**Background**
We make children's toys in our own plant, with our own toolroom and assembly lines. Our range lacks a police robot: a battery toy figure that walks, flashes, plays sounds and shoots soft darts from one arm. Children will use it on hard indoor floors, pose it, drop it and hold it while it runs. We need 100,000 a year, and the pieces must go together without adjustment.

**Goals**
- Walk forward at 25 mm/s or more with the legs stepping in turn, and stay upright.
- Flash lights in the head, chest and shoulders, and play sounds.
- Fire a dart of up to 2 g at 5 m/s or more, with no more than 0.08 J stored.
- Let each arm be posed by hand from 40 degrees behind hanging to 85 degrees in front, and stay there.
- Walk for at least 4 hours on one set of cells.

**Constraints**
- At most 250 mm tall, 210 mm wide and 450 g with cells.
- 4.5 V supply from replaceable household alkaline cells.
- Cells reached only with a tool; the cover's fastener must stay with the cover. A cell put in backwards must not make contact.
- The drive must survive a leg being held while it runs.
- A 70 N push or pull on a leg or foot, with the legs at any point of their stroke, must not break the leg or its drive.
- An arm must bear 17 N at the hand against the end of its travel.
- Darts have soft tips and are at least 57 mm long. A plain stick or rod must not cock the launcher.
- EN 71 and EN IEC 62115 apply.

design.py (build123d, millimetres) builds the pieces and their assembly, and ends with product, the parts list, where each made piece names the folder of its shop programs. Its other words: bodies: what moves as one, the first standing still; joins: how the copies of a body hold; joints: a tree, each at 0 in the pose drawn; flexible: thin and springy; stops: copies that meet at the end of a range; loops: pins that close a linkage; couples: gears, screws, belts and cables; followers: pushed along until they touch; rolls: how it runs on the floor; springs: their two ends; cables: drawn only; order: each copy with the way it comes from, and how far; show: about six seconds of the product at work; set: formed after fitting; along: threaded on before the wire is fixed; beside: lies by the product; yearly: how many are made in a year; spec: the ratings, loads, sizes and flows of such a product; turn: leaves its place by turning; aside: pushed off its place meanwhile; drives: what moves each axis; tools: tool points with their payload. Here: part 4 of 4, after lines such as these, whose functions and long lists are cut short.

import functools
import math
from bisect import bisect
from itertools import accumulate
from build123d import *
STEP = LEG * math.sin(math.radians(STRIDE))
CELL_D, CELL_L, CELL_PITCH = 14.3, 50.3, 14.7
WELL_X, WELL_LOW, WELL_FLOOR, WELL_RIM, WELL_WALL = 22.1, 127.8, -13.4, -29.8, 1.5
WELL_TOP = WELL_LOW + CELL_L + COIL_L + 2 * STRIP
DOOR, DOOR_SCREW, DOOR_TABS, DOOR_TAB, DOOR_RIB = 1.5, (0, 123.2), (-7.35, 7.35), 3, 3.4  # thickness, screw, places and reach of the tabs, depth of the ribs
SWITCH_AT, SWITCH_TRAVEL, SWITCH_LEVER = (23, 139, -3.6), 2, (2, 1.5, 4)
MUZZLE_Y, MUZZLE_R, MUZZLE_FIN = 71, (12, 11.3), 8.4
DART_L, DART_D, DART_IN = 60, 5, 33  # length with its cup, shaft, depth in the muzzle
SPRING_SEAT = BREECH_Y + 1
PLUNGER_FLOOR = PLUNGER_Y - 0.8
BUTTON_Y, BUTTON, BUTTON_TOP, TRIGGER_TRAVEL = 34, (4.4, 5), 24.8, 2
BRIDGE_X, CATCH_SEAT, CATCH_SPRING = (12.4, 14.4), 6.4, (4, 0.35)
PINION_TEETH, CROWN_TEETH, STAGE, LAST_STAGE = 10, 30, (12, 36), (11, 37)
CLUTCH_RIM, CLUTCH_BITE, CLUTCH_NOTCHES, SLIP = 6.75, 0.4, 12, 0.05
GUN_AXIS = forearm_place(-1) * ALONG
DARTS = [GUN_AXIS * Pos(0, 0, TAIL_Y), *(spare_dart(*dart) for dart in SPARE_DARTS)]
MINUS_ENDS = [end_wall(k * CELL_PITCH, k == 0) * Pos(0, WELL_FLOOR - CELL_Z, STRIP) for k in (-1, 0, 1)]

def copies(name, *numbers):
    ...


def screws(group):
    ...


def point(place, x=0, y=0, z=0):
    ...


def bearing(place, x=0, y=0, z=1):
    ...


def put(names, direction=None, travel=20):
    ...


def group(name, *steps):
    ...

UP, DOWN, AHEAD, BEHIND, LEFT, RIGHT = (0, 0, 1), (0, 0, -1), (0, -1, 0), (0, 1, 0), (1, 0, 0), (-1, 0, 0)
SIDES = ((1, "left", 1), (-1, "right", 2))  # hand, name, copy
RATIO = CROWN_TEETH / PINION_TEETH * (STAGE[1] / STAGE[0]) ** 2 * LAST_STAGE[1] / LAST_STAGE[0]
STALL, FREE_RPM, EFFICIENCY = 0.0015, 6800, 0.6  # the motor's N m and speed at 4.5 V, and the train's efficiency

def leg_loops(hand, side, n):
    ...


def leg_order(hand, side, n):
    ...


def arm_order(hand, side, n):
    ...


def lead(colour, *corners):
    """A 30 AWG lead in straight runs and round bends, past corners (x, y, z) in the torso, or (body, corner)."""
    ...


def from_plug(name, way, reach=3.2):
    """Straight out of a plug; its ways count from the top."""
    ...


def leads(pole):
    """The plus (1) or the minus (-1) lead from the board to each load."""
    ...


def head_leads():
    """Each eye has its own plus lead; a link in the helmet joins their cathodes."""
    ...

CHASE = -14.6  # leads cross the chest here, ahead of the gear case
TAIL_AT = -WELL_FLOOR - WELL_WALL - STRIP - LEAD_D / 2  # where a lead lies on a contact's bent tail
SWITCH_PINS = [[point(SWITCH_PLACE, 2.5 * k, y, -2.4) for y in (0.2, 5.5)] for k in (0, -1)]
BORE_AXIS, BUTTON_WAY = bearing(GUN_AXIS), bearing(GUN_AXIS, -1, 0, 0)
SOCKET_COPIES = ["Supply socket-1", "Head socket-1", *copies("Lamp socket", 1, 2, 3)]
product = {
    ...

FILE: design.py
    "loops": [*leg_loops(*SIDES[0]), *leg_loops(*SIDES[1])],
    "couples": [
        {"follows": "third gear", "drive": "crank", "ratio": -LAST_STAGE[1] / LAST_STAGE[0], "between": ["Third gear-1", "Output gear-1"]},
        {"follows": "second gear", "drive": "third gear", "ratio": -STAGE[1] / STAGE[0], "between": ["Second gear-1", "Third gear-1"]},
        {"follows": "crown gear", "drive": "second gear", "ratio": -STAGE[1] / STAGE[0], "between": ["Crown gear-1", "Second gear-1"]},
        {"follows": "rotor", "drive": "crown gear", "ratio": CROWN_TEETH / PINION_TEETH, "between": ["Pinion-1", "Crown gear-1"]},
    ],
    "followers": [
        *({"joint": f"pawl {k}", "between": [f"Pawl-{k}", f"Roller-{k}"], "toward": 1} for k in range(1, 5)),
        {"joint": "plunger", "between": ["Plunger-1", "Dart shaft-1"], "toward": 1},
    ],
    "springs": [
        {"copy": "Launch spring-1", "from": ["right arm", point(GUN_AXIS, z=SPRING_SEAT)], "to": ["plunger", point(GUN_AXIS, z=PLUNGER_FLOOR)]},
        {"copy": "Catch spring-1", "from": ["right arm", point(GUN_AXIS, CATCH_SEAT, 0, BUTTON_Y)], "to": ["trigger", point(GUN_AXIS, BRIDGE_X[0], 0, BUTTON_Y)]},
    ],
    "rolls": {"along": list(AHEAD), "wheels": [[f"roller {k}", *copies("Tyre", 2 * k - 1, 2 * k)] for k in range(1, 5)]},
    "drives": [{"joint": "crank", "by": ["Motor-1", "Motor shaft-1"], "rated": round(STALL / 4 * RATIO * EFFICIENCY, 3), "peak": SLIP, "speed": round(0.75 * FREE_RPM * 6 / RATIO)}],  # the clutch slips before the motor stalls at 0.082
    "tools": [{"on": "Muzzle-1", "at": point(GUN_AXIS, z=MUZZLE_Y), "payload_kg": 0.002}],
    "beside": [*copies("Dart shaft", 2, 3), *copies("Suction cup", 2, 3)],
    # One rail: 4.5 V from three AA cells, 0.27 A when walking. The slide switch breaks the plus lead ahead of the board, and is the only stop.
    # On the board come a MOSFET that blocks a reversed supply and a 0.5 A resettable fuse; a diode across the rail takes the motor's kick.
    # The motor runs straight from that rail (0.15 A; 0.25 A with a leg held, as the clutch slips), by two leads soldered on the bench.
    # The board's voice chip flashes the five lamps (8 mA each when lit) and plays through a bridge amplifier into the speaker (0.25 W, 0.07 A); there are no sensors.
    # The back (supply and speaker), the chest, each arm and the head have a keyed plug of their own, and the sockets face the open front.
    "cables": [
        lead("red", *((x, TAIL_AT, WELL_TOP - 2) for x in (CELL_PITCH, 22)), (22, TAIL_AT, 148), *SWITCH_PINS[0][::-1]),
        lead("red", *SWITCH_PINS[1], (20.4, -6, 141.5), (21, -12.2, 141.5), *from_plug("back", 3, 4.2)[::-1]),
        lead("black", (-CELL_PITCH, TAIL_AT, WELL_LOW + 2), (-CELL_PITCH, TAIL_AT, 143.5), (-CELL_PITCH, CHASE + 0.4, 143.5), (12, CHASE + 0.4, 143.5), *from_plug("back", 4, 2.6)[::-1]),
        *head_leads(),
        *leads(1),
        *leads(-1),
    ],
    "order": [
        group("crankshaft", put("Crankshaft-1"), put("Clutch-1", LEFT, 10), put("Output gear-1", LEFT, 10)),
        group("board", put("Board-1"), put(SOCKET_COPIES, LEFT, 10)),
        group("motor", put(["Motor-1", "Motor shaft-1"]), put("Pinion-1", DOWN, 10)),
        *leg_order(*SIDES[0]),
        *leg_order(*SIDES[1]),
        group(
            "chassis",
            put("Gear case left-1"),
            put(["Gear pin-1", "Hip pin-1", "Hip pin-2"], RIGHT, 45),
            *(put(name, RIGHT, 30) for name in ("@crankshaft", "Third gear-1", "Second gear-1", "@motor", "Crown gear-1", "Gear case right-1")),
            put(copies("Long screw", 3, 4, 5), RIGHT),
            put("Crank-1", LEFT, 10), put("Crank-2", RIGHT, 10),
            put("@board", LEFT, 10), put(screws("board"), LEFT, 10),
            put("@left leg", LEFT, 25), put("@right leg", RIGHT, 25),
        ),
        group("launcher", put("Muzzle-1"), *(put(name, bearing(GUN_AXIS, z=-1), 25) for name in ("Plunger-1", "Launch spring-1", "Breech-1"))),
        group("trigger", put("Trigger-1"), put("Catch spring-1", BUTTON_WAY, 5)),
        *arm_order(*SIDES[0]),
        *arm_order(*SIDES[1]),
        group("head", put("Head front-1"), put("Visor-1", BEHIND, 25), put(copies("Lamp", 1, 2), BEHIND), put("Head back-1", BEHIND), put(screws("head"), BEHIND, 25)),
        group("chest", put("Torso front-1"), put("Chest lens-1", AHEAD, 10), put("Lamp-3", BEHIND, 25)),
        group("switch", put(["Switch-1", "Switch lever-1"]), put("Switch knob-1", LEFT, 10)),
        *(group(f"contact {n}", put(contact), put(f"Cell spring-{n}", bearing(MINUS_ENDS[n - 1]), 5)) for n, contact in ((1, "End contact-2"), (2, "Bridge contact-1"), (3, "Bridge contact-2"))),
        *(group(f"dart {n}", put(f"Dart shaft-{n}"), put(f"Suction cup-{n}", bearing(DARTS[n - 1]), 10)) for n in (1, 2, 3)),
        put("Torso back-1"),
        *(put(name, BEHIND, 25) for name in ("End contact-1", "@contact 1", "@contact 2", "@contact 3")),
        *(put(name, AHEAD, 40) for name in ("Door nut-1", "Speaker-1", "@switch", "@chassis")),
        put(screws("case"), AHEAD, 25),
        *(put(name, AHEAD, 40) for name in ("@left arm", "@right arm", "@head")),
        put([name.replace("socket", "plug") for name in SOCKET_COPIES], AHEAD, 10),
        put("@chest", AHEAD, 40),
        put(screws("torso"), BEHIND, 35),
        put(copies("Cell", 1, 2, 3), BEHIND),
        {**put("Battery door-1"), "path": [[0, 0.55, -3.2], [0, 12, 0]], "turn": {"at": [0, -WELL_RIM - DOOR, WELL_TOP], "axis": [1, 0, 0], "angle": 10}},
        put("Door screw-1", BEHIND, 10), put("Door clip-1", DOWN, 8),
        {**put("@dart 1", BORE_AXIS, DART_IN + 2), "aside": {"Trigger-1": [TRIGGER_TRAVEL * v for v in BUTTON_WAY]}},
        put("@dart 2", UP), put("@dart 3", UP),
    ],
    "show": [
        {"move": {"switch": SWITCH_TRAVEL}, "seconds": 0.3},
        {"light": True, "seconds": 0.2},
        {"move": {"crank": 1080, "roll": 3 * 4 * STEP}, "seconds": 3.2, "steady": True},
        {"move": {"right shoulder": -25, "left shoulder": 68}, "seconds": 0.9},
        {"move": {"right shoulder": 32, "left shoulder": -20}, "seconds": 0.9},
        {"move": {"trigger": TRIGGER_TRAVEL}, "seconds": 0.3},
        {"move": {"dart": 100}, "seconds": 0.4},
    ],
    "spec": {
        "grams": 400,
        "volts": 4.5,
        "loads": [{"joint": f"{side} shoulder", "newtons": 17} for hand, side, n in SIDES],  # a child's push at the hand, against the stop
    },
}
